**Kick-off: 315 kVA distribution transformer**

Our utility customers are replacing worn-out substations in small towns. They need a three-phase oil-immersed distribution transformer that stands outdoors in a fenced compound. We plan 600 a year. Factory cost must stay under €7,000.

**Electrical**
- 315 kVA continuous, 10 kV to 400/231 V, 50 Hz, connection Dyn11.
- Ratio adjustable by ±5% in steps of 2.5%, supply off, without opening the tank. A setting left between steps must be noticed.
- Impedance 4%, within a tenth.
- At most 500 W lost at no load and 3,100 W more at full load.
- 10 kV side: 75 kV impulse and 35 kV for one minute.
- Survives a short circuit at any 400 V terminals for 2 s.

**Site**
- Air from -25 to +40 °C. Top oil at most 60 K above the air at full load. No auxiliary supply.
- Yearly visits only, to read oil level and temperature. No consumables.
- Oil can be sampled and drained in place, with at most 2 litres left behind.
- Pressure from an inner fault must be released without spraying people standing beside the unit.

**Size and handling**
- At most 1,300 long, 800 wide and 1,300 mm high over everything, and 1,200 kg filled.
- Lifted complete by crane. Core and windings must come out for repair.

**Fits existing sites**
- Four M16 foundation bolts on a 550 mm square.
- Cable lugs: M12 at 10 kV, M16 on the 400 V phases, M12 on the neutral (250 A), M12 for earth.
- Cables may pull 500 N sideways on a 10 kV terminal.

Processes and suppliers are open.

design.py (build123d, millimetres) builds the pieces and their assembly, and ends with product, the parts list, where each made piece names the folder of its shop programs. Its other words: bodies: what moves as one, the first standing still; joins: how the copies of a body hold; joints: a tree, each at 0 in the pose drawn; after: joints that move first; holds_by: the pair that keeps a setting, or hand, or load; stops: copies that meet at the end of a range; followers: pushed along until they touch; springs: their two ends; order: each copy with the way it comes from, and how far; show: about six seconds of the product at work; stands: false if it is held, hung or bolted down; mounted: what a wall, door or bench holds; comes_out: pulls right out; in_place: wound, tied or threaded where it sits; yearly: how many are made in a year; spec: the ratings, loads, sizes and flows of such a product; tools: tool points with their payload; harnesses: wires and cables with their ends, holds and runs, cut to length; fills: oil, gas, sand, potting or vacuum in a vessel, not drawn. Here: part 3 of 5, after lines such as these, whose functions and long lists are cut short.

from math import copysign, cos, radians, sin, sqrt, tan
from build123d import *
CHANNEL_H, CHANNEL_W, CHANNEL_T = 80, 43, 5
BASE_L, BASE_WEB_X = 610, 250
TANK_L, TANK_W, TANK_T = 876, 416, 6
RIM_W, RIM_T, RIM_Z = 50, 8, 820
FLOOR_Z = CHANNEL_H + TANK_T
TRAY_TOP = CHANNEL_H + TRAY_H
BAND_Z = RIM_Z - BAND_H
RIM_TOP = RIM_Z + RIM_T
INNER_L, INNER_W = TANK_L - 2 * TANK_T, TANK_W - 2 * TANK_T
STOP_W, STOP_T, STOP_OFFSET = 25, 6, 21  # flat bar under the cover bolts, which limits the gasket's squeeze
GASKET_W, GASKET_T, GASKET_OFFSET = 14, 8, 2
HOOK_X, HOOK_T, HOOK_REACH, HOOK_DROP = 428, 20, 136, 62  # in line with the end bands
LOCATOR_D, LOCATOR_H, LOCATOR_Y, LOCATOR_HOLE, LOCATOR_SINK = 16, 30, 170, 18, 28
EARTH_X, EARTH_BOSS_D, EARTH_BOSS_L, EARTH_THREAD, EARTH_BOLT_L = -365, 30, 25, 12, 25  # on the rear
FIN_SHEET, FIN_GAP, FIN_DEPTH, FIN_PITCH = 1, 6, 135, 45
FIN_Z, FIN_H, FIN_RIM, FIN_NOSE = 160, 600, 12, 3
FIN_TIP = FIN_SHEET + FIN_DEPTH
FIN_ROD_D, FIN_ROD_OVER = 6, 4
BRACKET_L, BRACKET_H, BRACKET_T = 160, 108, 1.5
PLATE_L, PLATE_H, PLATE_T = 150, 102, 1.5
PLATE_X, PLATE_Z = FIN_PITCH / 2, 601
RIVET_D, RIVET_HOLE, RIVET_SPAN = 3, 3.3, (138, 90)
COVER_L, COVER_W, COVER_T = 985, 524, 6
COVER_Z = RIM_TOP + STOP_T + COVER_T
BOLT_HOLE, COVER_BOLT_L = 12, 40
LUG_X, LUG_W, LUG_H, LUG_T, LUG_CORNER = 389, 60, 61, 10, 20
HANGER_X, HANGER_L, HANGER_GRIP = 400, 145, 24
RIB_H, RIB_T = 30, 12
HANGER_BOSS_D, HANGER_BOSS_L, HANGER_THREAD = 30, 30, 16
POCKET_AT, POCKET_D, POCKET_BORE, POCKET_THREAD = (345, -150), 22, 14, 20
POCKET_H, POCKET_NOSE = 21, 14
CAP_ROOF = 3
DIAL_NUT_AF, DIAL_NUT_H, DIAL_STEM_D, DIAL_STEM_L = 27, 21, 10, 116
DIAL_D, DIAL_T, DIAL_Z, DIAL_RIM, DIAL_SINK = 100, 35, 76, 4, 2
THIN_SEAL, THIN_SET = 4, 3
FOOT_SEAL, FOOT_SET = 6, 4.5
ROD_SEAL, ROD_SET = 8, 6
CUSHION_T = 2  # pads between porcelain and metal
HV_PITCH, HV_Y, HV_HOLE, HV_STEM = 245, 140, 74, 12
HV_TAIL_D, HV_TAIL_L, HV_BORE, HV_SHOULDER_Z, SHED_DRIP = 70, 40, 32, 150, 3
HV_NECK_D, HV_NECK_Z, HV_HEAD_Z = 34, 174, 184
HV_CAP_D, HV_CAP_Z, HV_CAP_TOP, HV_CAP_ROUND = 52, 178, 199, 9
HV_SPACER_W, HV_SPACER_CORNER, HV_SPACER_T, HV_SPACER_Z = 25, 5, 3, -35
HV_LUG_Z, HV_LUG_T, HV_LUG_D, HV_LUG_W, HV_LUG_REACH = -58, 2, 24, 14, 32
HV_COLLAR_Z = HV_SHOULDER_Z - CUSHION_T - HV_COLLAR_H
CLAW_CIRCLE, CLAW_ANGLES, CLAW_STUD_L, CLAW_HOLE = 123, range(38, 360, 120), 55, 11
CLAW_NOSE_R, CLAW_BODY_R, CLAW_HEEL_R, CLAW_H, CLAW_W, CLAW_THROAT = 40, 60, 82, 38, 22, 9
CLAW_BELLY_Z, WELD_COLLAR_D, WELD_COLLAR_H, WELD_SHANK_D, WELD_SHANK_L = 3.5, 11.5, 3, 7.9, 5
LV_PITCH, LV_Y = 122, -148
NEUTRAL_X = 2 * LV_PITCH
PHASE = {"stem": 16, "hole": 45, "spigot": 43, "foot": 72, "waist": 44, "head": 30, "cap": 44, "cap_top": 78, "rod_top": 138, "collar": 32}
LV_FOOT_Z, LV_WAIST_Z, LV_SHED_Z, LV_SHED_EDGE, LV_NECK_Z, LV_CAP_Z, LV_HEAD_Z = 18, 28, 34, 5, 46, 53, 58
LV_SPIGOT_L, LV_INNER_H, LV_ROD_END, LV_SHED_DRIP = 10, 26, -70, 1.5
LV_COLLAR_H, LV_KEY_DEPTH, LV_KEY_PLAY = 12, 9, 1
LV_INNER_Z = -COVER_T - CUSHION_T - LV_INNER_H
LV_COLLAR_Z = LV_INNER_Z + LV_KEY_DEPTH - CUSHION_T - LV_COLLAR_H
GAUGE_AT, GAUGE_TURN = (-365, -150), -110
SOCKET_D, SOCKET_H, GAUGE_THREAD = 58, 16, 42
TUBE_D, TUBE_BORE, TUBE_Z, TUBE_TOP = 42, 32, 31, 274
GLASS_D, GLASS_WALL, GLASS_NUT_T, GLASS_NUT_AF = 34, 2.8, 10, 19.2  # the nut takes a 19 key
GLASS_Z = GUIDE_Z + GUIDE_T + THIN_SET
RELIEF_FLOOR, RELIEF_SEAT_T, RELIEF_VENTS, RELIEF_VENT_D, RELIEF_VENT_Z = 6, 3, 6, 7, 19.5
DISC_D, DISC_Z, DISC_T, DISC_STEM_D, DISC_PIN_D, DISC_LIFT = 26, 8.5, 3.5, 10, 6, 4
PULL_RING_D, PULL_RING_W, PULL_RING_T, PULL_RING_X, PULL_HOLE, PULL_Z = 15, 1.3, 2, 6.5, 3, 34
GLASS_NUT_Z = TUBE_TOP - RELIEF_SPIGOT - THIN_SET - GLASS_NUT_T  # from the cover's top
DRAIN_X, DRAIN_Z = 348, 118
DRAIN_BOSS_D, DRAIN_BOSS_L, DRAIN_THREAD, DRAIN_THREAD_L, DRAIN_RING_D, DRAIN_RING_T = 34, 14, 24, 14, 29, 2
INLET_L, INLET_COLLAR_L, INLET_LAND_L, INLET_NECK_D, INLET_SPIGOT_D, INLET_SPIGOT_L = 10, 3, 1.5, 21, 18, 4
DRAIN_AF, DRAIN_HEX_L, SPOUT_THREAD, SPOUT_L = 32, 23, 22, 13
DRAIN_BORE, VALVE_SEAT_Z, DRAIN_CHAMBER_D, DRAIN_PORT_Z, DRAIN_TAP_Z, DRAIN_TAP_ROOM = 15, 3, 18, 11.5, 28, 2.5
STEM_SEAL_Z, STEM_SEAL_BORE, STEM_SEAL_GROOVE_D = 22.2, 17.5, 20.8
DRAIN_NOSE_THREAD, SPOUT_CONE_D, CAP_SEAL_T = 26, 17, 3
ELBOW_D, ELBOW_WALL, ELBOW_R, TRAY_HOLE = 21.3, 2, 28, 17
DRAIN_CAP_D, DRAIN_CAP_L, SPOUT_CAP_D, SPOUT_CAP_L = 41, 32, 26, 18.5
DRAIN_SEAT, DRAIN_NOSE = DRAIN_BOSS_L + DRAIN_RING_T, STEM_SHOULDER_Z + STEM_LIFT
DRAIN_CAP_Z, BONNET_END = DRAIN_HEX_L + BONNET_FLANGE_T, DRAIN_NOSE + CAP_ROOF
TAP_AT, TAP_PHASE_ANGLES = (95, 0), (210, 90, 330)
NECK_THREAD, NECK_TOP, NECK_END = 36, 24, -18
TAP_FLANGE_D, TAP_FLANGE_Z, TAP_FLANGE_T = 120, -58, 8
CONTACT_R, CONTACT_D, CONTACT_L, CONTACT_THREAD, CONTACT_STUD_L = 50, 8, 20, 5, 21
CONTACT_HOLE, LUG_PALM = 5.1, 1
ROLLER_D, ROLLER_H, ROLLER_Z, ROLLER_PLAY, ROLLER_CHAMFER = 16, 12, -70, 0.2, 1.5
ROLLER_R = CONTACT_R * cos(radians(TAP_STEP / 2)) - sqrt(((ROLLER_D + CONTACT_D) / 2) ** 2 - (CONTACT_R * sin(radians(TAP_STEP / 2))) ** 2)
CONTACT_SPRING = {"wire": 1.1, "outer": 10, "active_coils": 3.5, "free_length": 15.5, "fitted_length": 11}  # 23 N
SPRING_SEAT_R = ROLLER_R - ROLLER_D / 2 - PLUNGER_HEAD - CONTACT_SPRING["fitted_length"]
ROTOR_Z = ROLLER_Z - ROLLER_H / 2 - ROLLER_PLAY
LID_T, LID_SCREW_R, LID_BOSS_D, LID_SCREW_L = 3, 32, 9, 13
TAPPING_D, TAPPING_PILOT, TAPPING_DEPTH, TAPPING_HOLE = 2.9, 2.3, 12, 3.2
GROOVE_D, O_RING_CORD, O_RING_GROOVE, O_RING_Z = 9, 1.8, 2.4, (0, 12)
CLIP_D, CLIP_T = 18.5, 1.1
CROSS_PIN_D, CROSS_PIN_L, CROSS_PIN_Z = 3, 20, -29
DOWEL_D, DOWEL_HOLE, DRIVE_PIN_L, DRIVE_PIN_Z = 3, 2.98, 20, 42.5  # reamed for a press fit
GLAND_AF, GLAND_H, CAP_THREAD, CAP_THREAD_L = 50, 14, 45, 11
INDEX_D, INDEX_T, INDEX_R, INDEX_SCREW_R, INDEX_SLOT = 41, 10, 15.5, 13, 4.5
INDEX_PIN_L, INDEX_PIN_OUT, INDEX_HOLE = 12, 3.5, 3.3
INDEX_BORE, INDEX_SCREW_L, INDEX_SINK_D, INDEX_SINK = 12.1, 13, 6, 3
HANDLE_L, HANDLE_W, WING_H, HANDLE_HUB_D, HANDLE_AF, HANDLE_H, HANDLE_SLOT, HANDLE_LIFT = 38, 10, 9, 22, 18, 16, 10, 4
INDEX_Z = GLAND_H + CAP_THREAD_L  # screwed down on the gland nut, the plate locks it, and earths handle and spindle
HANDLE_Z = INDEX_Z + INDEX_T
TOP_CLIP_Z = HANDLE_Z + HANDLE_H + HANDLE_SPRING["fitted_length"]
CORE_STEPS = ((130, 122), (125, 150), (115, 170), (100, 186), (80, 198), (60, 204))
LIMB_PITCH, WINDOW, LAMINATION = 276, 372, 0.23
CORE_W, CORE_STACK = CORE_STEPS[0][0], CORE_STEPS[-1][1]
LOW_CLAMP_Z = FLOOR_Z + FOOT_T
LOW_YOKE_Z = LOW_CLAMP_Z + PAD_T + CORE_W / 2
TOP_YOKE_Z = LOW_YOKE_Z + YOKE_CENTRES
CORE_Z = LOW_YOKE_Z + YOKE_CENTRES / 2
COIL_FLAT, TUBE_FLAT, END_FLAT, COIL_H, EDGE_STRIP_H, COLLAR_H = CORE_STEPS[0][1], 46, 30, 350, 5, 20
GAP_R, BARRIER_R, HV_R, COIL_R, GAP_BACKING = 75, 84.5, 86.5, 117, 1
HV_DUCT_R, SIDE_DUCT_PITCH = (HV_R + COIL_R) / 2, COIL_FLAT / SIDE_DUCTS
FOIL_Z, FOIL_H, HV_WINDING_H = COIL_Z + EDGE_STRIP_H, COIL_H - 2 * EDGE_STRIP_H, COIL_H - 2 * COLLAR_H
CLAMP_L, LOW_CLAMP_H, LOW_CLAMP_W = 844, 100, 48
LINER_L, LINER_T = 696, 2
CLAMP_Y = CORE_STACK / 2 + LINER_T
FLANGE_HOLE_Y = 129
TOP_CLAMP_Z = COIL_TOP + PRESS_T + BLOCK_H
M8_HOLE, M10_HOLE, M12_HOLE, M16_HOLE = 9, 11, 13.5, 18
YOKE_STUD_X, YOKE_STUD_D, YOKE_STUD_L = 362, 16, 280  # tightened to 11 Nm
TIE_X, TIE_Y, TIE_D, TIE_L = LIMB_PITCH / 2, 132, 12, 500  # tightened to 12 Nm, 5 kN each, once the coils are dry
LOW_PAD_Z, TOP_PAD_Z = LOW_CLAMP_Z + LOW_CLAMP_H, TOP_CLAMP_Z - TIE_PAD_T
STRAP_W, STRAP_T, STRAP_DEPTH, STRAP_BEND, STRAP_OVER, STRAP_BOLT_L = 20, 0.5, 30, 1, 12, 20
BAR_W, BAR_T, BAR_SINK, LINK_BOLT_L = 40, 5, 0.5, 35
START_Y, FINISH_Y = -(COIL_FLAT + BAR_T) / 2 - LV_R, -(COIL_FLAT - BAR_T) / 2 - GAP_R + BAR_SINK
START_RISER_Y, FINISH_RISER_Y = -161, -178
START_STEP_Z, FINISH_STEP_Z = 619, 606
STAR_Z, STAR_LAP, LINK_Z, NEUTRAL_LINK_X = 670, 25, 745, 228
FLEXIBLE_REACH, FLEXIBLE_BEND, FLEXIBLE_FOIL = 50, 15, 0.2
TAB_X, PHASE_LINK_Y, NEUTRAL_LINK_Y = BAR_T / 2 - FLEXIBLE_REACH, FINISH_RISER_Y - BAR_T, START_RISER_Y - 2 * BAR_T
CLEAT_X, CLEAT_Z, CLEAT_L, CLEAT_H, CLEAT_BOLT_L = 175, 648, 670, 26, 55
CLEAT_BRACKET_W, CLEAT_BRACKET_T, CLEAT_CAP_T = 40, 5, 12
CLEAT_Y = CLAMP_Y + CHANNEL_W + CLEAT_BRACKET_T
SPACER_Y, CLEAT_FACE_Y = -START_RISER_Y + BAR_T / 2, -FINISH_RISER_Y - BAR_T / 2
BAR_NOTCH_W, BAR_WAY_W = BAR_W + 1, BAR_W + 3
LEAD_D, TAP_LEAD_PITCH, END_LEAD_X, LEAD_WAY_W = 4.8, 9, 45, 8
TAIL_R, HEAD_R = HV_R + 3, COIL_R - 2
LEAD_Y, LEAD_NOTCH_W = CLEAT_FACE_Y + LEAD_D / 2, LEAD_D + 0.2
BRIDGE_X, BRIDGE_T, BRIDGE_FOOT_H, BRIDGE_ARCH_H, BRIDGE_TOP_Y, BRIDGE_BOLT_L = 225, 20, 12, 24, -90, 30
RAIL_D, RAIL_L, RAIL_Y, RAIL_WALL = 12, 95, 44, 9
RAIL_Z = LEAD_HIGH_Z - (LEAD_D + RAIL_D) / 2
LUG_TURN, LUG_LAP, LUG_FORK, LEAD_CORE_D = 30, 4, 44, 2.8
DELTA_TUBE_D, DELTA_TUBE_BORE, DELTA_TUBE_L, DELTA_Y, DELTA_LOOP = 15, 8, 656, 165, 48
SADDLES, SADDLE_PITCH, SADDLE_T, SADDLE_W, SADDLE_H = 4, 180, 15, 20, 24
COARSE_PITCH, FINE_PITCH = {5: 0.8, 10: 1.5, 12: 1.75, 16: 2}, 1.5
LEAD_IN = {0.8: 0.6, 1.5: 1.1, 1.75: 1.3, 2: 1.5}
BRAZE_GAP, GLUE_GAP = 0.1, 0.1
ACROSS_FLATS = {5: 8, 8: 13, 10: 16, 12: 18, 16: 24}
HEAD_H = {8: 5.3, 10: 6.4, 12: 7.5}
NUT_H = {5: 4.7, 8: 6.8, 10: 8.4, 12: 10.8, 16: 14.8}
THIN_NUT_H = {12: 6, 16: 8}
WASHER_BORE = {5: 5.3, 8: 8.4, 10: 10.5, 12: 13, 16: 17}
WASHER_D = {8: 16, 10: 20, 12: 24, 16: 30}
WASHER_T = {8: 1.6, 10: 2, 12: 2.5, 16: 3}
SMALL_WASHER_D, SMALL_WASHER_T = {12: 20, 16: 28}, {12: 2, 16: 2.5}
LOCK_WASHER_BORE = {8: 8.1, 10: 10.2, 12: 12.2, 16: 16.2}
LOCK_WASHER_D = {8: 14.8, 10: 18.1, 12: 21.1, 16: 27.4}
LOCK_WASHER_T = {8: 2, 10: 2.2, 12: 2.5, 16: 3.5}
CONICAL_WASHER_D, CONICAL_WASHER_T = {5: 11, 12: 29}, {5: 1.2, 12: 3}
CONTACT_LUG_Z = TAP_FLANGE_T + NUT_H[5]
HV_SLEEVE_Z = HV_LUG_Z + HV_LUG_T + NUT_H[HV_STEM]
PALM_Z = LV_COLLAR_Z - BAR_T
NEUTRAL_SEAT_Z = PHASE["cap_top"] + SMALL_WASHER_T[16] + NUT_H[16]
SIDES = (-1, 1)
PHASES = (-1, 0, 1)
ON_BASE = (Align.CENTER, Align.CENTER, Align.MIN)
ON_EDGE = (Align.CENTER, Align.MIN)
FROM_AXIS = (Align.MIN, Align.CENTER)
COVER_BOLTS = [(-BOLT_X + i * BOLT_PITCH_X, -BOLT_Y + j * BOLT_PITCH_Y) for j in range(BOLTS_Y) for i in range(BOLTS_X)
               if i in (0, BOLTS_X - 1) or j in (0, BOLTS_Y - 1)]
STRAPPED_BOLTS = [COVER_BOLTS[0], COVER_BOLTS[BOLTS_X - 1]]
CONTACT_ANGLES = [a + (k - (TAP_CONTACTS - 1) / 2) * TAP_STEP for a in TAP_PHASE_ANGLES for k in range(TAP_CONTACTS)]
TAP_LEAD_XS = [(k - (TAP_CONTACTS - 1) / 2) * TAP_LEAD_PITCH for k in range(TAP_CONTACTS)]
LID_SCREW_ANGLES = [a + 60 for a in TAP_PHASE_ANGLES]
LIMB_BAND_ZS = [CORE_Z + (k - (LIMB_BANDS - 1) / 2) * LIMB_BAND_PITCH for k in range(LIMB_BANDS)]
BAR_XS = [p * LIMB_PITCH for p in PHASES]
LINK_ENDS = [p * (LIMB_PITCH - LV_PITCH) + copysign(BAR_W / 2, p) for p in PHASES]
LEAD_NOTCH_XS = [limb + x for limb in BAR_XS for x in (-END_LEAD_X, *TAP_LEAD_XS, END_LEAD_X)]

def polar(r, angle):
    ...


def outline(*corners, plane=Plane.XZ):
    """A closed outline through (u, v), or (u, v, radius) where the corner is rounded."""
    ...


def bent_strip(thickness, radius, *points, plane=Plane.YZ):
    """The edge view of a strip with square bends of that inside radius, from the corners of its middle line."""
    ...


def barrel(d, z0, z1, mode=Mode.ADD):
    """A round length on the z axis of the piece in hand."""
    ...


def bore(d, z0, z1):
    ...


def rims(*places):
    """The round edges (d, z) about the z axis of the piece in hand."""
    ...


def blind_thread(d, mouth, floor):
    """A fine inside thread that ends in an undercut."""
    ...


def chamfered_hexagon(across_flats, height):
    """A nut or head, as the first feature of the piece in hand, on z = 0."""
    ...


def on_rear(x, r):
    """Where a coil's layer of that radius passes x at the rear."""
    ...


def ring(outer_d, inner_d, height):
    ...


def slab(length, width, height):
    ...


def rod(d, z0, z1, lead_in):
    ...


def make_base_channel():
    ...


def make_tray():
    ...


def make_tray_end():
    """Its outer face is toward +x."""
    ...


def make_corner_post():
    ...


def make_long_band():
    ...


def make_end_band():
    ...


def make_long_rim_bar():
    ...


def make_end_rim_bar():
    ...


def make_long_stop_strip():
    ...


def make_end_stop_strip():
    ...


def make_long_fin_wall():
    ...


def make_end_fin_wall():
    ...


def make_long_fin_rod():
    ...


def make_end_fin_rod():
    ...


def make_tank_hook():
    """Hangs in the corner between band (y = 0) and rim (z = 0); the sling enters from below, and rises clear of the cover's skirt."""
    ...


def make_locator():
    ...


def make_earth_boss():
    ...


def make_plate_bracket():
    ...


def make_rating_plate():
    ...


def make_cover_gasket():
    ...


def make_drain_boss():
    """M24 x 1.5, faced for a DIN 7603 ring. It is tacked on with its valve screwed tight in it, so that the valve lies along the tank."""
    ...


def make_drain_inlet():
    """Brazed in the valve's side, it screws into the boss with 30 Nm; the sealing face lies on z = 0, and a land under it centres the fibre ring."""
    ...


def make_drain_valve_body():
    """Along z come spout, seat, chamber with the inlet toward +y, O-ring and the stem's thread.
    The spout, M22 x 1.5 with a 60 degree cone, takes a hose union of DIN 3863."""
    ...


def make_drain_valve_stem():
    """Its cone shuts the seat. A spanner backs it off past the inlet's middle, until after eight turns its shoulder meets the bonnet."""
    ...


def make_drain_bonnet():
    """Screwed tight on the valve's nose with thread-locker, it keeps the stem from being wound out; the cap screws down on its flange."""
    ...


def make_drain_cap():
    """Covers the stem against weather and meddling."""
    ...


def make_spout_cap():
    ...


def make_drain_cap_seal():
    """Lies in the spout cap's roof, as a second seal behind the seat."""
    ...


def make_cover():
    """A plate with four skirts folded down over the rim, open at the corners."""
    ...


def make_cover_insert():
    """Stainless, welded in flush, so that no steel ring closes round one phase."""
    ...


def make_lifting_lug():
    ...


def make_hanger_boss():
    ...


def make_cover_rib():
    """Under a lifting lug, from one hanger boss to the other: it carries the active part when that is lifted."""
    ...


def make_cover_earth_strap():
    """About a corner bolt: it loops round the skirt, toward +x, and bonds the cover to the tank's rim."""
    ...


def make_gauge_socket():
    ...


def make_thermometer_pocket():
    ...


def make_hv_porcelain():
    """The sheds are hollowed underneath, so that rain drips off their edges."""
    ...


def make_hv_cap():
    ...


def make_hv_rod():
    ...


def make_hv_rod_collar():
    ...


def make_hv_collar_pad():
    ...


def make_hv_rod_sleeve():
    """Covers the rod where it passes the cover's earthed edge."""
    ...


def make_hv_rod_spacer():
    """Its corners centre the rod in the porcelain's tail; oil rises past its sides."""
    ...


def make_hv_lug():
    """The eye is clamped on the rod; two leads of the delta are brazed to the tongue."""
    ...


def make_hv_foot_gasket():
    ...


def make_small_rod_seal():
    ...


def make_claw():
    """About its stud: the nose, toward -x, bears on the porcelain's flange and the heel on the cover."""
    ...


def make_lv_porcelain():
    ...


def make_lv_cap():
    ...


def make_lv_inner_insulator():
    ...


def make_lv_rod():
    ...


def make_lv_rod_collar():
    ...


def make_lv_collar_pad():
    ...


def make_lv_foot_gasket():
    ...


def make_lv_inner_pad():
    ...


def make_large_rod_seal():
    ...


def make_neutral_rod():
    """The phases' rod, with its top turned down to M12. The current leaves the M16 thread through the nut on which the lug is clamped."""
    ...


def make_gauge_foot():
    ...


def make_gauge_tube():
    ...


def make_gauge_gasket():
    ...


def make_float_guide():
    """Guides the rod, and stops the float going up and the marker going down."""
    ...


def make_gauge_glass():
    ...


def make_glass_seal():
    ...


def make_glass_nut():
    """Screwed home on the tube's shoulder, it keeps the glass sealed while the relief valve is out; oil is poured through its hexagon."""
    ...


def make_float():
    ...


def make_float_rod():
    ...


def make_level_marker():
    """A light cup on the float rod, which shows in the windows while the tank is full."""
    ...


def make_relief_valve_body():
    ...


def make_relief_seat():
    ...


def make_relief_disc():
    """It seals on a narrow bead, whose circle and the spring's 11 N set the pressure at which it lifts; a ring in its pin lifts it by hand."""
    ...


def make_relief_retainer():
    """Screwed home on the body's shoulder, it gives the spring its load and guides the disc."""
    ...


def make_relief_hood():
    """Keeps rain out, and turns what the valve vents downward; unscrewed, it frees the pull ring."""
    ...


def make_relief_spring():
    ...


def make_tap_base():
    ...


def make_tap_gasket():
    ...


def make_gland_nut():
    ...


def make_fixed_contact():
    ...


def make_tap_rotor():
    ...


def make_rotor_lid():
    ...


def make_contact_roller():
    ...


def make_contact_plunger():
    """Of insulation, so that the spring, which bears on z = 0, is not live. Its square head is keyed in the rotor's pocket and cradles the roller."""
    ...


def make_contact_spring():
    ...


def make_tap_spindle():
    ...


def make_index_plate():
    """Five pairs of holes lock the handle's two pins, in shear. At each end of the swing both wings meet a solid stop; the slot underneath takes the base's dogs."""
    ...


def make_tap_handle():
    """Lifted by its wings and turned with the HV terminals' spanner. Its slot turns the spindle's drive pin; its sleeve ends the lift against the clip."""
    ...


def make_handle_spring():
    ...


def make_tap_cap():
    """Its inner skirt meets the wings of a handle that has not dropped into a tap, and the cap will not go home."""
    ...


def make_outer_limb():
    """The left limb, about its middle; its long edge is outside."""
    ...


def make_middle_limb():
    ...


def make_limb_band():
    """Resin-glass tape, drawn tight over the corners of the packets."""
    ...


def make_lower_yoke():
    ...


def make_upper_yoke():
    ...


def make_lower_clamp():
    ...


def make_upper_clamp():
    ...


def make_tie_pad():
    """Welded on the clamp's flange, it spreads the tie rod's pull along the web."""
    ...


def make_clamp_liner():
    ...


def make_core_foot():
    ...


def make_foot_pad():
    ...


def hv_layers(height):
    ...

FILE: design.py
def make_end_collar():
    """Strips that fill the layer papers' overhang; the tail, the taps and the head each have a way of their own through it."""
    with BuildPart() as collar:
        add(hv_layers(COLLAR_H))
        with BuildSketch():
            with Locations(on_rear(-END_LEAD_X, TAIL_R), on_rear(END_LEAD_X, HEAD_R)):
                Circle(LEAD_WAY_W / 2)
                Rectangle(LEAD_WAY_W, COIL_R, align=ON_EDGE)
            with Locations(on_rear(0, HV_DUCT_R)):
                SlotCenterToCenter(2 * TAP_LEAD_XS[-1], LEAD_WAY_W)
        extrude(amount=COLLAR_H, mode=Mode.SUBTRACT)
    return collar.part


# LV leads and links, at their depth and height in the tank; star bar and cleats, about their own origin

def lv_lead(coil_y, step_z, riser_y, top):
    with BuildPart() as bar:
        extrude(bent_strip(BAR_T, BAR_T, (coil_y, FOIL_Z), (coil_y, step_z), (riser_y, step_z), (riser_y, top)), BAR_W / 2, both=True)
    return bar.part


def make_start_bar():
    return lv_lead(START_Y, START_STEP_Z, START_RISER_Y, STAR_Z + STAR_LAP)


def make_finish_bar():
    return lv_lead(FINISH_Y, FINISH_STEP_Z, FINISH_RISER_Y, LINK_Z + BAR_W / 2)


def make_star_bar():
    return slab(2 * LIMB_PITCH + BAR_W, BAR_T, BAR_W)


def lv_link(y, end):
    """Its tab takes the flexible of the rod on x = 0; from there it runs along the tank at that y, to that end."""
    with BuildPart() as link:
        extrude(bent_strip(BAR_T, BAR_T, (TAB_X, LV_Y + BAR_W / 2), (TAB_X, y), (end, y), plane=Plane.XY.offset(LINK_Z)), BAR_W / 2, both=True)
        with Locations((TAB_X, LV_Y, LINK_Z)):
            Cylinder(M12_HOLE / 2, BAR_T, rotation=(0, 90, 0), mode=Mode.SUBTRACT)
    return link.part


def make_left_link():
    return lv_link(PHASE_LINK_Y, LINK_ENDS[0])


def make_middle_link():
    return lv_link(PHASE_LINK_Y, LINK_ENDS[1])


def make_right_link():
    return lv_link(PHASE_LINK_Y, LINK_ENDS[2])


def make_neutral_link():
    """With a leg down to the star bar."""
    leg = NEUTRAL_LINK_X - NEUTRAL_X
    with BuildPart() as link:
        add(lv_link(NEUTRAL_LINK_Y, leg + BAR_W / 2))
        with Locations((leg, NEUTRAL_LINK_Y, STAR_Z)):
            Box(BAR_W, BAR_T, LINK_Z - STAR_Z, align=ON_BASE)
    return link.part


def foil_pack():
    """Foils that are press-welded into a palm at each end and loose between, so that the bushing can follow the cover; about its rod."""
    x, z = TAB_X - BAR_T, COVER_Z + PALM_Z + BAR_T / 2
    with BuildPart() as pack:
        extrude(bent_strip(BAR_T, FLEXIBLE_BEND, (x, LINK_Z - BAR_W / 2), (x, z), (BAR_W / 2, z), plane=Plane.XZ), BAR_W / 2, both=True)
    return pack.part


def flexible(stem):
    with BuildPart() as pack:
        add(foil_pack())
        bore(WASHER_BORE[stem], LINK_Z, COVER_Z)
        with Locations((TAB_X - BAR_T, 0, LINK_Z)):
            Cylinder(M12_HOLE / 2, BAR_T, rotation=(0, 90, 0), mode=Mode.SUBTRACT)
    return pack.part


def make_lv_flexible():
    return flexible(PHASE["stem"])


def make_cleat_bracket():
    with BuildPart() as bracket:
        Box(CLEAT_BRACKET_W, CLEAT_BRACKET_T, CHANNEL_H, align=ON_BASE)
        with Locations((0, 0, CLEAT_Z - TOP_CLAMP_Z)):
            Cylinder(M8_HOLE / 2, CLEAT_BRACKET_T, rotation=(90, 0, 0), mode=Mode.SUBTRACT)
    return bracket.part


def cleat(thickness, notches=(), notch_w=0, notch_depth=0):
    """A bar along x, from y = 0 outward, with notches for the leads in the face y = 0."""
    with BuildPart() as bar:
        with BuildSketch():
            Rectangle(CLEAT_L, thickness, align=ON_EDGE)
            for x in notches:
                with Locations((x, 0)):
                    Rectangle(notch_w, notch_depth, align=ON_EDGE, mode=Mode.SUBTRACT)
        extrude(amount=CLEAT_H / 2, both=True)
        with GridLocations(2 * CLEAT_X, 0, 2, 1):
            Cylinder(M8_HOLE / 2, 2 * thickness, rotation=(90, 0, 0), mode=Mode.SUBTRACT)
    return bar.part


def make_lv_cleat():
    """Lies behind the start bars; it goes in once the star point and the links are brazed."""
    return cleat(SPACER_Y - CLEAT_Y, BAR_XS, BAR_NOTCH_W, BAR_T)


def make_lv_cleat_spacer():
    """Slides in between the start and the finish bars."""
    return cleat(CLEAT_FACE_Y - SPACER_Y)


def make_lv_cleat_cap():
    return cleat(CLEAT_CAP_T, BAR_XS, BAR_NOTCH_W, BAR_T)


def make_hv_cleat():
    return cleat(CLEAT_FACE_Y - CLEAT_Y)


def make_hv_cleat_cap():
    return cleat(CLEAT_CAP_T, LEAD_NOTCH_XS, LEAD_NOTCH_W, LEAD_D)


def make_delta_tube():
    """Covers the long side of the delta, where it passes the cleat's brackets and the other phases' leads."""
    return ring(DELTA_TUBE_D, DELTA_TUBE_BORE, DELTA_TUBE_L)


def make_tube_saddle():
    with BuildPart() as saddle:
        Box(SADDLE_T, SADDLE_W, SADDLE_H)
        Cylinder((DELTA_TUBE_D + GLUE_GAP) / 2, SADDLE_T, rotation=(0, 90, 0), mode=Mode.SUBTRACT)
    return saddle.part


def bridge_outline():
    end, inner, rail = FLANGE_HOLE_Y + 16, FLANGE_HOLE_Y - 14, RAIL_Z - TOP_CLAMP_Z - CHANNEL_H
    top, horn = rail + RAIL_D / 2, RAIL_D / 2 + RAIL_WALL
    spring_y, crown_y = CORE_STACK / 2, CORE_STEPS[1][1] / 2
    return outline((-end, 0), (-spring_y, 0), (-crown_y, BRIDGE_ARCH_H, 10), (crown_y, BRIDGE_ARCH_H, 10), (spring_y, 0), (end, 0), (end, BRIDGE_FOOT_H),
                   (inner, BRIDGE_FOOT_H, 6), (RAIL_Y + horn, rail + horn, 10), (RAIL_Y - RAIL_WALL, rail + horn, 10), (RAIL_Y - 2 * RAIL_WALL, top, 6),
                   (BRIDGE_TOP_Y, top, 3), (-inner, BRIDGE_FOOT_H, 6), (-end, BRIDGE_FOOT_H), plane=Plane.YZ)


def make_lead_bridge():
    """Stands on both upper clamps, arches over the yoke, and carries one coil's tap leads."""
    with BuildPart() as bridge:
        extrude(bridge_outline(), BRIDGE_T / 2, both=True)
        with GridLocations(0, 2 * FLANGE_HOLE_Y, 1, 2):
            bore(M8_HOLE, 0, BRIDGE_FOOT_H)
        with Locations((0, RAIL_Y, RAIL_Z - TOP_CLAMP_Z - CHANNEL_H)):
            Cylinder((RAIL_D + GLUE_GAP) / 2, BRIDGE_T, rotation=(0, 90, 0), mode=Mode.SUBTRACT)
    return bridge.part


def make_lead_rail():
    """A dowel that stands out from the bridge; the tap leads are taped to it where they come over the yoke."""
    with BuildPart() as rail:
        barrel(RAIL_D, 0, RAIL_L)
    return rail.part


# Bought parts

def make_bolt(m, length):
    with BuildPart() as bolt:
        chamfered_hexagon(ACROSS_FLATS[m], HEAD_H[m])
        barrel(m, -length, 0)
        chamfer(bolt.edges().sort_by(Axis.Z)[0], 0.6)
    return bolt.part


def make_nut(m, heights=NUT_H):
    with BuildPart() as nut:
        chamfered_hexagon(ACROSS_FLATS[m], heights[m])
        bore(m, 0, heights[m])
    return nut.part


def make_washer(m):
    return ring(WASHER_D[m], WASHER_BORE[m], WASHER_T[m])


def make_small_washer(m):
    return ring(SMALL_WASHER_D[m], WASHER_BORE[m], SMALL_WASHER_T[m])


def make_lock_washer(m):
    d, t = LOCK_WASHER_D[m], LOCK_WASHER_T[m]
    with BuildPart() as washer:
        barrel(d, 0, t)
        bore(LOCK_WASHER_BORE[m], 0, t)
        with Locations(Location((d / 2, 0, t / 2), (30, 0, 0))):
            Box(d, 0.5, 4 * t, mode=Mode.SUBTRACT)
    return washer.part


def make_conical_washer(m):
    """DIN 6796, as its bolt presses it flat."""
    return ring(CONICAL_WASHER_D[m], WASHER_BORE[m], CONICAL_WASHER_T[m])


def make_threaded_rod(m, length):
    return rod(m, -length, 0, 0.3)


def make_weld_stud(m, length):
    """With the collar of metal that the arc leaves round its foot."""
    collar, shank = WELD_COLLAR_D / 2, WELD_SHANK_D / 2
    with BuildPart() as welded:
        revolve(outline((0, 0), (collar, 0), (collar, WELD_COLLAR_H, 1.5), (shank, WELD_COLLAR_H), (shank, WELD_SHANK_L - 1), (m / 2, WELD_SHANK_L),
                        (m / 2, length), (0, length)), Axis.Z)
        chamfer(rims((m, length)), LEAD_IN[COARSE_PITCH[m]])
    return welded.part


def make_rivet():
    grip, head_r, head_h = PLATE_T + BRACKET_T, 2.6, 1.8
    with BuildPart() as rivet:
        revolve(outline((0, -grip - head_h), (head_r, -grip - head_h, 1.7), (head_r, -grip), (RIVET_D / 2, -grip), (RIVET_D / 2, 0), (head_r, 0),
                        (head_r, head_h, 1.7), (0, head_h)), Axis.Z)
    return rivet.part


def make_tapping_screw(length):
    r, head_r, head_h = TAPPING_D / 2, 2.75, 2.4
    with BuildPart() as screw:
        revolve(outline((0, -length), (0.3, -length), (r, 2.3 - length), (r, 0), (head_r, 0), (head_r, head_h, 1), (0, head_h)), Axis.Z)
        with BuildSketch(Plane.XY.offset(head_h)):
            for turn in (0, 90):
                Rectangle(3, 0.6, rotation=turn)
        extrude(amount=-1.5, mode=Mode.SUBTRACT)
    return screw.part


def make_o_ring(d):
    with BuildPart() as seal:
        Torus((d + O_RING_CORD) / 2, O_RING_CORD / 2)
    return seal.part


def make_pull_ring():
    with BuildPart() as pull:
        add(ring(PULL_RING_D, PULL_RING_D - 2 * PULL_RING_W, PULL_RING_T))
        fillet(pull.edges().filter_by(GeomType.CIRCLE), 0.3)
    return pull.part


def make_e_clip():
    with BuildPart() as clip:
        with BuildSketch():
            Circle(CLIP_D / 2)
            Circle(GROOVE_D / 2, mode=Mode.SUBTRACT)
            Rectangle(CLIP_D, 7.6, align=FROM_AXIS, mode=Mode.SUBTRACT)
        extrude(amount=CLIP_T)
    return clip.part


def make_spring_pin(d, length):
    """Slotted, and drawn a little over its drilled hole, in which it springs open."""
    with BuildPart() as pin:
        add(rod(d + 0.05, 0, length, 0.3))
        bore(0.6 * d, 0, length)
        Box(d, 0.2, length, align=(Align.MIN, Align.CENTER, Align.MIN), mode=Mode.SUBTRACT)
    return pin.part


def make_dowel(length):
    return rod(DOWEL_D, 0, length, 0.2)


def make_elbow():
    """Inside the tray, from the drain's hole down to 4 above the floor: a hose or pump draws the bottom oil through it."""
    with BuildPart() as elbow:
        with BuildSketch():
            Circle(ELBOW_D / 2)
            Circle(ELBOW_D / 2 - ELBOW_WALL, mode=Mode.SUBTRACT)
        revolve(axis=Axis((0, -ELBOW_R, 0), (-1, 0, 0)), revolution_arc=90)
    return elbow.part


def make_sealing_ring():
    return ring(DRAIN_RING_D, DRAIN_THREAD + 0.2, DRAIN_RING_T)


def make_dial_thermometer():
    """Drawn in one with its loose nut, which screws on the pocket and lets the dial face the front."""
    with BuildPart() as thermometer:
        chamfered_hexagon(DIAL_NUT_AF, DIAL_NUT_H)
        blind_thread(POCKET_THREAD, 0, DIAL_NUT_H - CAP_ROOF)
        barrel(DIAL_STEM_D, -DIAL_STEM_L, DIAL_Z)
        with Locations((0, 0, DIAL_Z)):
            Cylinder(DIAL_D / 2, DIAL_T, rotation=(90, 0, 0))
        with Locations((0, -DIAL_T / 2, DIAL_Z)):
            Cylinder(DIAL_D / 2 - DIAL_RIM, 2 * DIAL_SINK, rotation=(90, 0, 0), mode=Mode.SUBTRACT)
    return thermometer.part


# Places
UNDER, FORWARD, BACKWARD, OUTWARD = Rot(X=180), Rot(X=90), Rot(X=-90), Rot(Y=90)
FRONT, REAR = Rot(Z=180), Rot(Z=0)
LONG_SIDES, END_SIDES = [FRONT, REAR], [Rot(Z=90), Rot(Z=-90)]
COVER = Pos(0, 0, COVER_Z)
HV_BUSHINGS = [COVER * Pos(p * HV_PITCH, HV_Y) for p in PHASES]
HV_LUGS = [at * Pos(Z=HV_LUG_Z) * Rot(Z=LUG_TURN) for at in HV_BUSHINGS]
LV_BUSHINGS = [COVER * Pos(p * LV_PITCH, LV_Y) for p in PHASES]
N_BUSHING = COVER * Pos(NEUTRAL_X, LV_Y)
CLAWS = [Rot(Z=a) * Pos(CLAW_CIRCLE / 2, 0) for a in CLAW_ANGLES]
GAUGE = COVER * Pos(*GAUGE_AT) * Rot(Z=GAUGE_TURN)
RELIEF = GAUGE * Pos(Z=TUBE_TOP)
TAP = COVER * Pos(*TAP_AT)
ROTOR_POCKETS = [TAP * Rot(Z=a) * Pos(Z=ROLLER_Z) for a in TAP_PHASE_ANGLES]
CONTACTS = [TAP * Rot(Z=a) * Pos(CONTACT_R, 0, TAP_FLANGE_Z) for a in CONTACT_ANGLES]
DRAIN = Pos(DRAIN_X, -TANK_W / 2, DRAIN_Z) * FORWARD
VALVE = Pos(DRAIN_X - DRAIN_PORT_Z, -(TANK_W + DRAIN_AF) / 2 - DRAIN_SEAT - INLET_L, DRAIN_Z) * OUTWARD
SPOUT = VALVE * UNDER
HEAD_SEATS, NUT_SEATS = ([Pos(*at) * face * Pos(Z=STRAP_T * (at in STRAPPED_BOLTS)) for at in COVER_BOLTS] for face in (COVER, Pos(Z=RIM_Z) * UNDER))
EARTH = Pos(EARTH_X, TANK_W / 2, DRAIN_Z) * BACKWARD
PLATE = Pos(PLATE_X, -TANK_W / 2 - FIN_TIP, PLATE_Z) * FORWARD
LIMBS = [Pos(p * LIMB_PITCH, 0) for p in PHASES]
YOKE_STUDS = [Pos(s * YOKE_STUD_X, 0, z) for z in (LOW_CLAMP_Z + LOW_CLAMP_H / 2, TOP_CLAMP_Z + CHANNEL_H / 2) for s in SIDES]
LINK_BOLTS = [at * Pos(-FLEXIBLE_REACH, 0, LINK_Z - COVER_Z) * OUTWARD for at in (*LV_BUSHINGS, N_BUSHING)]
CLEAT_BOLTS = [side * Pos(s * CLEAT_X, 0, CLEAT_Z) * BACKWARD for side in LONG_SIDES for s in SIDES]
STRAP_BOLT = Pos(0, -FLANGE_HOLE_Y, TOP_CLAMP_Z + CHANNEL_H)


def four(x, y, z=0):
    return [Pos(sx * x, sy * y, z) for sy in SIDES for sx in SIDES]


def squeezed(z, free, fitted):
    """A seal is drawn at its free thickness, evenly into the faces at z and z + fitted."""
    return Pos(Z=z - (free - fitted) / 2)


FOOT_BOLTS = four(LIMB_PITCH, FLANGE_HOLE_Y, LOW_CLAMP_Z + CHANNEL_T)
TIE_SEATS = [at * UNDER for at in four(TIE_X, TIE_Y, LOW_CLAMP_Z + LOW_CLAMP_H - CHANNEL_T)] + four(TIE_X, TIE_Y, TOP_CLAMP_Z + CHANNEL_T)
BRIDGE_BOLTS = four(BRIDGE_X, FLANGE_HOLE_Y, TOP_CLAMP_Z + CHANNEL_H)
HANGERS = four(HANGER_X, FLANGE_HOLE_Y, COVER_Z - COVER_T - HANGER_BOSS_L)
HANGER_SEATS = four(HANGER_X, FLANGE_HOLE_Y, TOP_CLAMP_Z + CHANNEL_H) + [at * UNDER for at in four(HANGER_X, FLANGE_HOLE_Y, TOP_CLAMP_Z + CHANNEL_H - CHANNEL_T)]

if __name__ == "__main__":
    nut, thin_nut = {m: make_nut(m) for m in NUT_H}, {m: make_nut(m, THIN_NUT_H) for m in THIN_NUT_H}
    washer, small_washer = {m: make_washer(m) for m in WASHER_D}, {m: make_small_washer(m) for m in SMALL_WASHER_D}
    lock_washer = {m: make_lock_washer(m) for m in LOCK_WASHER_D}
    claw, glass_seal, small_collar_pad = make_claw(), make_glass_seal(), make_hv_collar_pad()
    claw_studs = [bushing * at for bushing in HV_BUSHINGS for at in CLAWS]
    w12, w16 = SMALL_WASHER_T[12], SMALL_WASHER_T[16]

    def each(places, piece, *heights):
        """A copy at every place, raised along that place's z by each of the heights in turn."""
        return [place * Pos(Z=z) * piece for z in heights or (0,) for place in places]

    assembly = Compound(children=[
        *each([side * Pos(0, BASE_WEB_X) for side in END_SIDES], make_base_channel()),  # Base channel
        Pos(Z=CHANNEL_H) * make_tray(),  # Tray-1
        *each([turn * Pos((TANK_L - TANK_T) / 2, 0) for turn in LONG_SIDES], make_tray_end(), CHANNEL_H),  # Tray end
        *each([at * Rot(Z=a) for at, a in zip(four(TANK_L / 2, TANK_W / 2), (0, 90, 270, 180))], make_corner_post(), TRAY_TOP),  # Corner post
        *each([Pos(0, s * (TANK_W - TANK_T) / 2) for s in SIDES], make_long_band(), BAND_Z),  # Long band
        *each([Pos(s * (TANK_L - TANK_T) / 2, 0) for s in SIDES], make_end_band(), BAND_Z),  # End band
        *each([side * Pos(0, INNER_W / 2) for side in LONG_SIDES], make_long_rim_bar(), RIM_Z),  # Long rim bar
        *each([side * Pos(0, INNER_L / 2) for side in END_SIDES], make_end_rim_bar(), RIM_Z),  # End rim bar
        *each([side * Pos(0, INNER_W / 2) for side in LONG_SIDES], make_long_stop_strip(), RIM_TOP),  # Long stop strip
        *each([side * Pos(0, INNER_L / 2) for side in END_SIDES], make_end_stop_strip(), RIM_TOP),  # End stop strip
        *each([side * Pos(0, TANK_W / 2) for side in LONG_SIDES], make_long_fin_wall(), FIN_Z - FIN_RIM),  # Long fin wall
        *each([side * Pos(0, TANK_L / 2) for side in END_SIDES], make_end_fin_wall(), FIN_Z - FIN_RIM),  # End fin wall
        *each([side * Pos(0, (TANK_W + FIN_ROD_D) / 2 + FIN_TIP, FIN_Z) for side in LONG_SIDES], make_long_fin_rod(), FIN_SHEET, FIN_H - FIN_SHEET),  # Long fin rod
        *each([side * Pos(0, (TANK_L + FIN_ROD_D) / 2 + FIN_TIP, FIN_Z) for side in END_SIDES], make_end_fin_rod(), FIN_SHEET, FIN_H - FIN_SHEET),  # End fin rod
        *each([side * Pos(s * HOOK_X, TANK_W / 2) for side in LONG_SIDES for s in SIDES], make_tank_hook(), RIM_Z),  # Tank hook
        *each(four(LIMB_PITCH, LOCATOR_Y, FLOOR_Z), make_locator()),  # Locator
        EARTH * make_earth_boss(),  # Earth boss-1
        *each([EARTH], washer[12], EARTH_BOSS_L, EARTH_BOSS_L + WASHER_T[12]),  # Earth washer
        EARTH * Pos(Z=EARTH_BOSS_L + 2 * WASHER_T[12]) * make_bolt(EARTH_THREAD, EARTH_BOLT_L),  # Earth bolt-1
        PLATE * make_plate_bracket(),  # Plate bracket-1
        PLATE * Pos(Z=BRACKET_T) * make_rating_plate(),  # Rating plate-1
        *each([PLATE * at for at in four(RIVET_SPAN[0] / 2, RIVET_SPAN[1] / 2)], make_rivet(), BRACKET_T + PLATE_T),  # Plate rivet
        DRAIN * make_drain_boss(),  # Drain boss-1
        DRAIN * Pos(Z=DRAIN_BOSS_L) * make_sealing_ring(),  # Drain sealing ring-1
        DRAIN * Pos(Z=-TANK_T) * make_elbow(),  # Drain elbow-1
        VALVE * make_drain_valve_body(),  # Drain valve body-1
        DRAIN * Pos(Z=DRAIN_SEAT) * make_drain_inlet(),  # Drain inlet-1
        VALVE * make_drain_valve_stem(),  # Drain valve stem-1

        VALVE * Pos(Z=STEM_SEAL_Z) * make_o_ring(STEM_SEAL_BORE),  # Stem O-ring-1
        VALVE * make_drain_bonnet(),  # Drain bonnet-1
        VALVE * Pos(Z=DRAIN_CAP_Z) * make_drain_cap(),  # Drain cap-1
        SPOUT * make_spout_cap(),  # Spout cap-1
        SPOUT * Pos(Z=SPOUT_CAP_L - CAP_ROOF - CAP_SEAL_T) * make_drain_cap_seal(),  # Drain cap seal-1

        squeezed(RIM_TOP, GASKET_T, STOP_T) * make_cover_gasket(),  # Cover gasket-1
        COVER * make_cover(),  # Cover-1
        COVER * make_cover_insert(),  # Cover insert-1
        *each([COVER * Pos(s * LUG_X, 0) for s in SIDES], make_lifting_lug()),  # Lifting lug
        *each([at * UNDER for at in HANGERS], make_hanger_boss(), -HANGER_BOSS_L),  # Hanger boss
        *each([COVER * Pos(s * HANGER_X, 0) for s in SIDES], make_cover_rib(), -COVER_T - RIB_H),  # Cover rib
        COVER * Pos(*POCKET_AT) * make_thermometer_pocket(),  # Thermometer pocket-1
        COVER * Pos(*POCKET_AT, POCKET_H) * make_dial_thermometer(),  # Dial thermometer-1
        *each([COVER * Pos(*at) * Rot(Z=a) for at, a in zip(STRAPPED_BOLTS, (180, 0))], make_cover_earth_strap()),  # Cover earth strap
        *each(HEAD_SEATS, make_bolt(10, COVER_BOLT_L), WASHER_T[10]),  # Cover bolt
        *each(HEAD_SEATS, washer[10]),  # Cover washer
        *each(NUT_SEATS, washer[10]),  # Rim washer
        *each(NUT_SEATS, lock_washer[10], WASHER_T[10]),  # Rim lock washer
        *each(NUT_SEATS, nut[10], WASHER_T[10] + LOCK_WASHER_T[10]),  # Cover nut

        *each(HV_BUSHINGS, make_hv_porcelain()),  # HV porcelain
        *each(HV_BUSHINGS, make_hv_cap()),  # HV cap
        *each(HV_BUSHINGS, make_hv_rod()),  # HV rod
        *each(HV_BUSHINGS, make_hv_rod_collar(), HV_COLLAR_Z),  # HV rod collar
        *each(HV_BUSHINGS, small_collar_pad, HV_SHOULDER_Z - CUSHION_T),  # HV collar pad
        *each(HV_BUSHINGS, make_hv_rod_sleeve(), HV_SLEEVE_Z),  # HV rod sleeve
        *each(HV_BUSHINGS, make_hv_rod_spacer(), HV_SPACER_Z),  # HV rod spacer
        *each(HV_LUGS, make_hv_lug()),  # HV lug
        *each([at * squeezed(0, FOOT_SEAL, FOOT_SET) for at in HV_BUSHINGS], make_hv_foot_gasket()),  # HV foot gasket
        *each([at * squeezed(HV_HEAD_Z, ROD_SEAL, ROD_SET) for at in HV_BUSHINGS], make_small_rod_seal()),  # Small rod seal
        *each(HV_BUSHINGS, small_washer[12], HV_CAP_TOP, HV_CAP_TOP + w12 + NUT_H[12], HV_CAP_TOP + 2 * w12 + NUT_H[12], HV_LUG_Z - w12),  # HV washer
        *each(HV_BUSHINGS, nut[12], HV_CAP_TOP + w12, HV_LUG_Z + HV_LUG_T, HV_LUG_Z - w12 - LOCK_WASHER_T[12] - NUT_H[12]),  # HV nut
        *each(HV_BUSHINGS, lock_washer[12], HV_LUG_Z - w12 - LOCK_WASHER_T[12]),  # HV lock washer
        *each(HV_BUSHINGS, thin_nut[12], HV_CAP_TOP + 3 * w12 + NUT_H[12]),  # HV terminal nut
        *each([HV_BUSHINGS[0] * at for at in CLAWS], claw),  # Red claw
        *each([HV_BUSHINGS[1] * at for at in CLAWS], claw),  # Green claw
        *each([HV_BUSHINGS[2] * at for at in CLAWS], claw),  # Yellow claw
        *each(claw_studs, make_weld_stud(10, CLAW_STUD_L)),  # Claw stud
        *each(claw_studs, washer[10], CLAW_H),  # Claw washer
        *each(claw_studs, lock_washer[10], CLAW_H + WASHER_T[10]),  # Claw lock washer
        *each(claw_studs, nut[10], CLAW_H + WASHER_T[10] + LOCK_WASHER_T[10]),  # Claw nut

        *each(LV_BUSHINGS, make_lv_porcelain()),  # LV porcelain
        *each(LV_BUSHINGS, make_lv_cap()),  # LV cap
        *each(LV_BUSHINGS, make_lv_inner_insulator()),  # LV inner insulator
        *each(LV_BUSHINGS, make_lv_rod()),  # LV rod
        *each(LV_BUSHINGS, make_lv_rod_collar(), LV_COLLAR_Z),  # LV rod collar
        *each(LV_BUSHINGS, make_lv_collar_pad(), LV_COLLAR_Z + LV_COLLAR_H),  # LV collar pad
        *each([at * squeezed(0, FOOT_SEAL, FOOT_SET) for at in LV_BUSHINGS], make_lv_foot_gasket()),  # LV foot gasket
        *each([at * squeezed(LV_HEAD_Z, ROD_SEAL, ROD_SET) for at in (*LV_BUSHINGS, N_BUSHING)], make_large_rod_seal()),  # Large rod seal
        *each(LV_BUSHINGS, make_lv_inner_pad(), LV_INNER_Z + LV_INNER_H),  # LV inner pad
        *each(LV_BUSHINGS, small_washer[16], PHASE["cap_top"], PHASE["cap_top"] + w16 + THIN_NUT_H[16], PHASE["cap_top"] + 2 * w16 + THIN_NUT_H[16],
              PALM_Z - w16),  # LV washer
        *each(LV_BUSHINGS, thin_nut[16], PHASE["cap_top"] + w16, PHASE["cap_top"] + 3 * w16 + THIN_NUT_H[16],
              PALM_Z - w16 - LOCK_WASHER_T[16] - THIN_NUT_H[16]),  # LV nut
        *each(LV_BUSHINGS, lock_washer[16], PALM_Z - w16 - LOCK_WASHER_T[16]),  # LV lock washer
        N_BUSHING * make_lv_porcelain(),  # Neutral porcelain-1
        N_BUSHING * make_lv_cap(),  # Neutral cap-1
        N_BUSHING * make_lv_inner_insulator(),  # Neutral inner insulator-1
        N_BUSHING * make_neutral_rod(),  # Neutral rod-1
        N_BUSHING * Pos(Z=LV_COLLAR_Z) * make_lv_rod_collar(),  # Neutral rod collar-1
        N_BUSHING * Pos(Z=LV_COLLAR_Z + LV_COLLAR_H) * make_lv_collar_pad(),  # Neutral collar pad-1
        N_BUSHING * squeezed(0, FOOT_SEAL, FOOT_SET) * make_lv_foot_gasket(),  # Neutral foot gasket-1
        N_BUSHING * Pos(Z=LV_INNER_Z + LV_INNER_H) * make_lv_inner_pad(),  # Neutral inner pad-1
        *each([N_BUSHING], small_washer[16], PHASE["cap_top"], PALM_Z - w16),  # Neutral washer
        N_BUSHING * Pos(Z=PHASE["cap_top"] + w16) * nut[16],  # Neutral seat nut-1
        *each([N_BUSHING], washer[12], NEUTRAL_SEAT_Z, NEUTRAL_SEAT_Z + WASHER_T[12]),  # Neutral terminal washer
        N_BUSHING * Pos(Z=NEUTRAL_SEAT_Z + 2 * WASHER_T[12]) * nut[12],  # Neutral terminal nut-1
        N_BUSHING * Pos(Z=PALM_Z - w16 - LOCK_WASHER_T[16]) * lock_washer[16],  # Neutral lock washer-1
        N_BUSHING * Pos(Z=PALM_Z - w16 - LOCK_WASHER_T[16] - THIN_NUT_H[16]) * thin_nut[16],  # Neutral nut-1

        GAUGE * make_gauge_socket(),  # Gauge socket-1
        GAUGE * squeezed(SOCKET_H, THIN_SEAL, THIN_SET) * make_gauge_gasket(),  # Gauge gasket-1
        GAUGE * make_gauge_foot(),  # Gauge foot-1
        GAUGE * make_gauge_tube(),  # Gauge tube-1
        GAUGE * make_float_guide(),  # Float guide-1
        GAUGE * Pos(Z=GLASS_Z) * make_gauge_glass(),  # Gauge glass-1
        *each([GAUGE * squeezed(-THIN_SET, THIN_SEAL, THIN_SET)], glass_seal, GLASS_Z, GLASS_NUT_Z),  # Glass seal
        GAUGE * make_glass_nut(),  # Glass nut-1
        GAUGE * squeezed(GLASS_NUT_Z + GLASS_NUT_T, THIN_SEAL, THIN_SET) * glass_seal,  # Filler seal-1
        GAUGE * make_float(),  # Float-1
        GAUGE * make_float_rod(),  # Float rod-1
        GAUGE * make_level_marker(),  # Level marker-1
        RELIEF * make_relief_valve_body(),  # Relief valve body-1
        RELIEF * Pos(Z=RELIEF_FLOOR) * make_relief_seat(),  # Relief seat-1
        RELIEF * make_relief_disc(),  # Relief disc-1
        RELIEF * Pos(Z=DISC_Z + DISC_T) * make_relief_spring(),  # Relief spring-1
        RELIEF * make_relief_retainer(),  # Relief retainer-1
        RELIEF * Pos(PULL_RING_X, 0, PULL_Z - PULL_RING_T / 2) * make_pull_ring(),  # Pull ring-1
        RELIEF * make_relief_hood(),  # Relief hood-1

        TAP * make_tap_base(),  # Tap base-1
        TAP * squeezed(-COVER_T - THIN_SET, THIN_SEAL, THIN_SET) * make_tap_gasket(),  # Tap gasket-1
        TAP * make_gland_nut(),  # Gland nut-1
        *each(CONTACTS, make_fixed_contact()),  # Fixed contact
        *each(CONTACTS, nut[5], TAP_FLANGE_T, CONTACT_LUG_Z + LUG_PALM + CONICAL_WASHER_T[5]),  # Contact nut
        *each(CONTACTS, make_conical_washer(5), CONTACT_LUG_Z + LUG_PALM),  # Contact washer
        TAP * make_tap_rotor(),  # Tap rotor-1
        TAP * Pos(Z=ROTOR_Z - LID_T) * make_rotor_lid(),  # Rotor lid-1
        *each([TAP * Pos(*polar(LID_SCREW_R, a), ROTOR_Z - LID_T) * UNDER for a in LID_SCREW_ANGLES], make_tapping_screw(LID_SCREW_L)),  # Lid screw
        *each([at * Pos(ROLLER_R, 0) for at in ROTOR_POCKETS], make_contact_roller()),  # Contact roller
        *each([at * OUTWARD for at in ROTOR_POCKETS], make_contact_plunger(), SPRING_SEAT_R + CONTACT_SPRING["fitted_length"]),  # Contact plunger
        *each([at * OUTWARD for at in ROTOR_POCKETS], make_contact_spring(), SPRING_SEAT_R),  # Contact spring
        TAP * make_tap_spindle(),  # Tap spindle-1
        *each([TAP], make_o_ring(GROOVE_D), *O_RING_Z),  # Spindle O-ring
        *each([TAP], make_e_clip(), NECK_TOP, TOP_CLIP_Z),  # Spindle clip
        TAP * Pos(0, CROSS_PIN_L / 2, CROSS_PIN_Z) * FORWARD * make_spring_pin(CROSS_PIN_D, CROSS_PIN_L),  # Cross pin-1
        TAP * Pos(0, DRIVE_PIN_L / 2, DRIVE_PIN_Z) * FORWARD * make_dowel(DRIVE_PIN_L),  # Drive pin-1
        TAP * Pos(Z=INDEX_Z) * make_index_plate(),  # Index plate-1
        *each([TAP * Pos(0, s * INDEX_SCREW_R) for s in SIDES], make_tapping_screw(INDEX_SCREW_L), HANDLE_Z - INDEX_SINK),  # Index screw
        TAP * Pos(Z=HANDLE_Z) * make_tap_handle(),  # Tap handle-1
        *each([TAP * Pos(s * INDEX_R, 0) for s in SIDES], make_dowel(INDEX_PIN_L), HANDLE_Z - INDEX_PIN_OUT),  # Index pin
        TAP * Pos(Z=HANDLE_Z + HANDLE_H) * make_handle_spring(),  # Handle spring-1
        TAP * Pos(Z=GLAND_H) * make_tap_cap(),  # Tap cap-1

        Pos(Z=LOW_YOKE_Z) * make_lower_yoke(),  # Lower yoke-1
        *each([LIMBS[0], LIMBS[2] * Rot(Z=180)], make_outer_limb(), CORE_Z),  # Outer limb
        Pos(Z=CORE_Z) * make_middle_limb(),  # Middle limb-1
        *each(LIMBS, make_limb_band(), *LIMB_BAND_ZS),  # Limb band
        Pos(Z=TOP_YOKE_Z) * make_upper_yoke(),  # Upper yoke-1
        *each(LIMBS[::2], make_core_foot(), FLOOR_Z),  # Core foot
        *each(LIMBS[::2], make_foot_pad(), LOW_CLAMP_Z),  # Foot pad
        *each([side * Pos(0, CLAMP_Y) for side in LONG_SIDES], make_lower_clamp(), LOW_CLAMP_Z),  # Lower clamp
        *each([side * Pos(0, CLAMP_Y) for side in LONG_SIDES], make_upper_clamp(), TOP_CLAMP_Z),  # Upper clamp
        *each(four(TIE_X, TIE_Y), make_tie_pad(), LOW_PAD_Z, TOP_PAD_Z),  # Tie pad
        *each([side * Pos(0, CLAMP_Y - LINER_T / 2) for side in LONG_SIDES], make_clamp_liner(), LOW_CLAMP_Z + LOW_CLAMP_H - CHANNEL_H, TOP_CLAMP_Z),  # Clamp liner
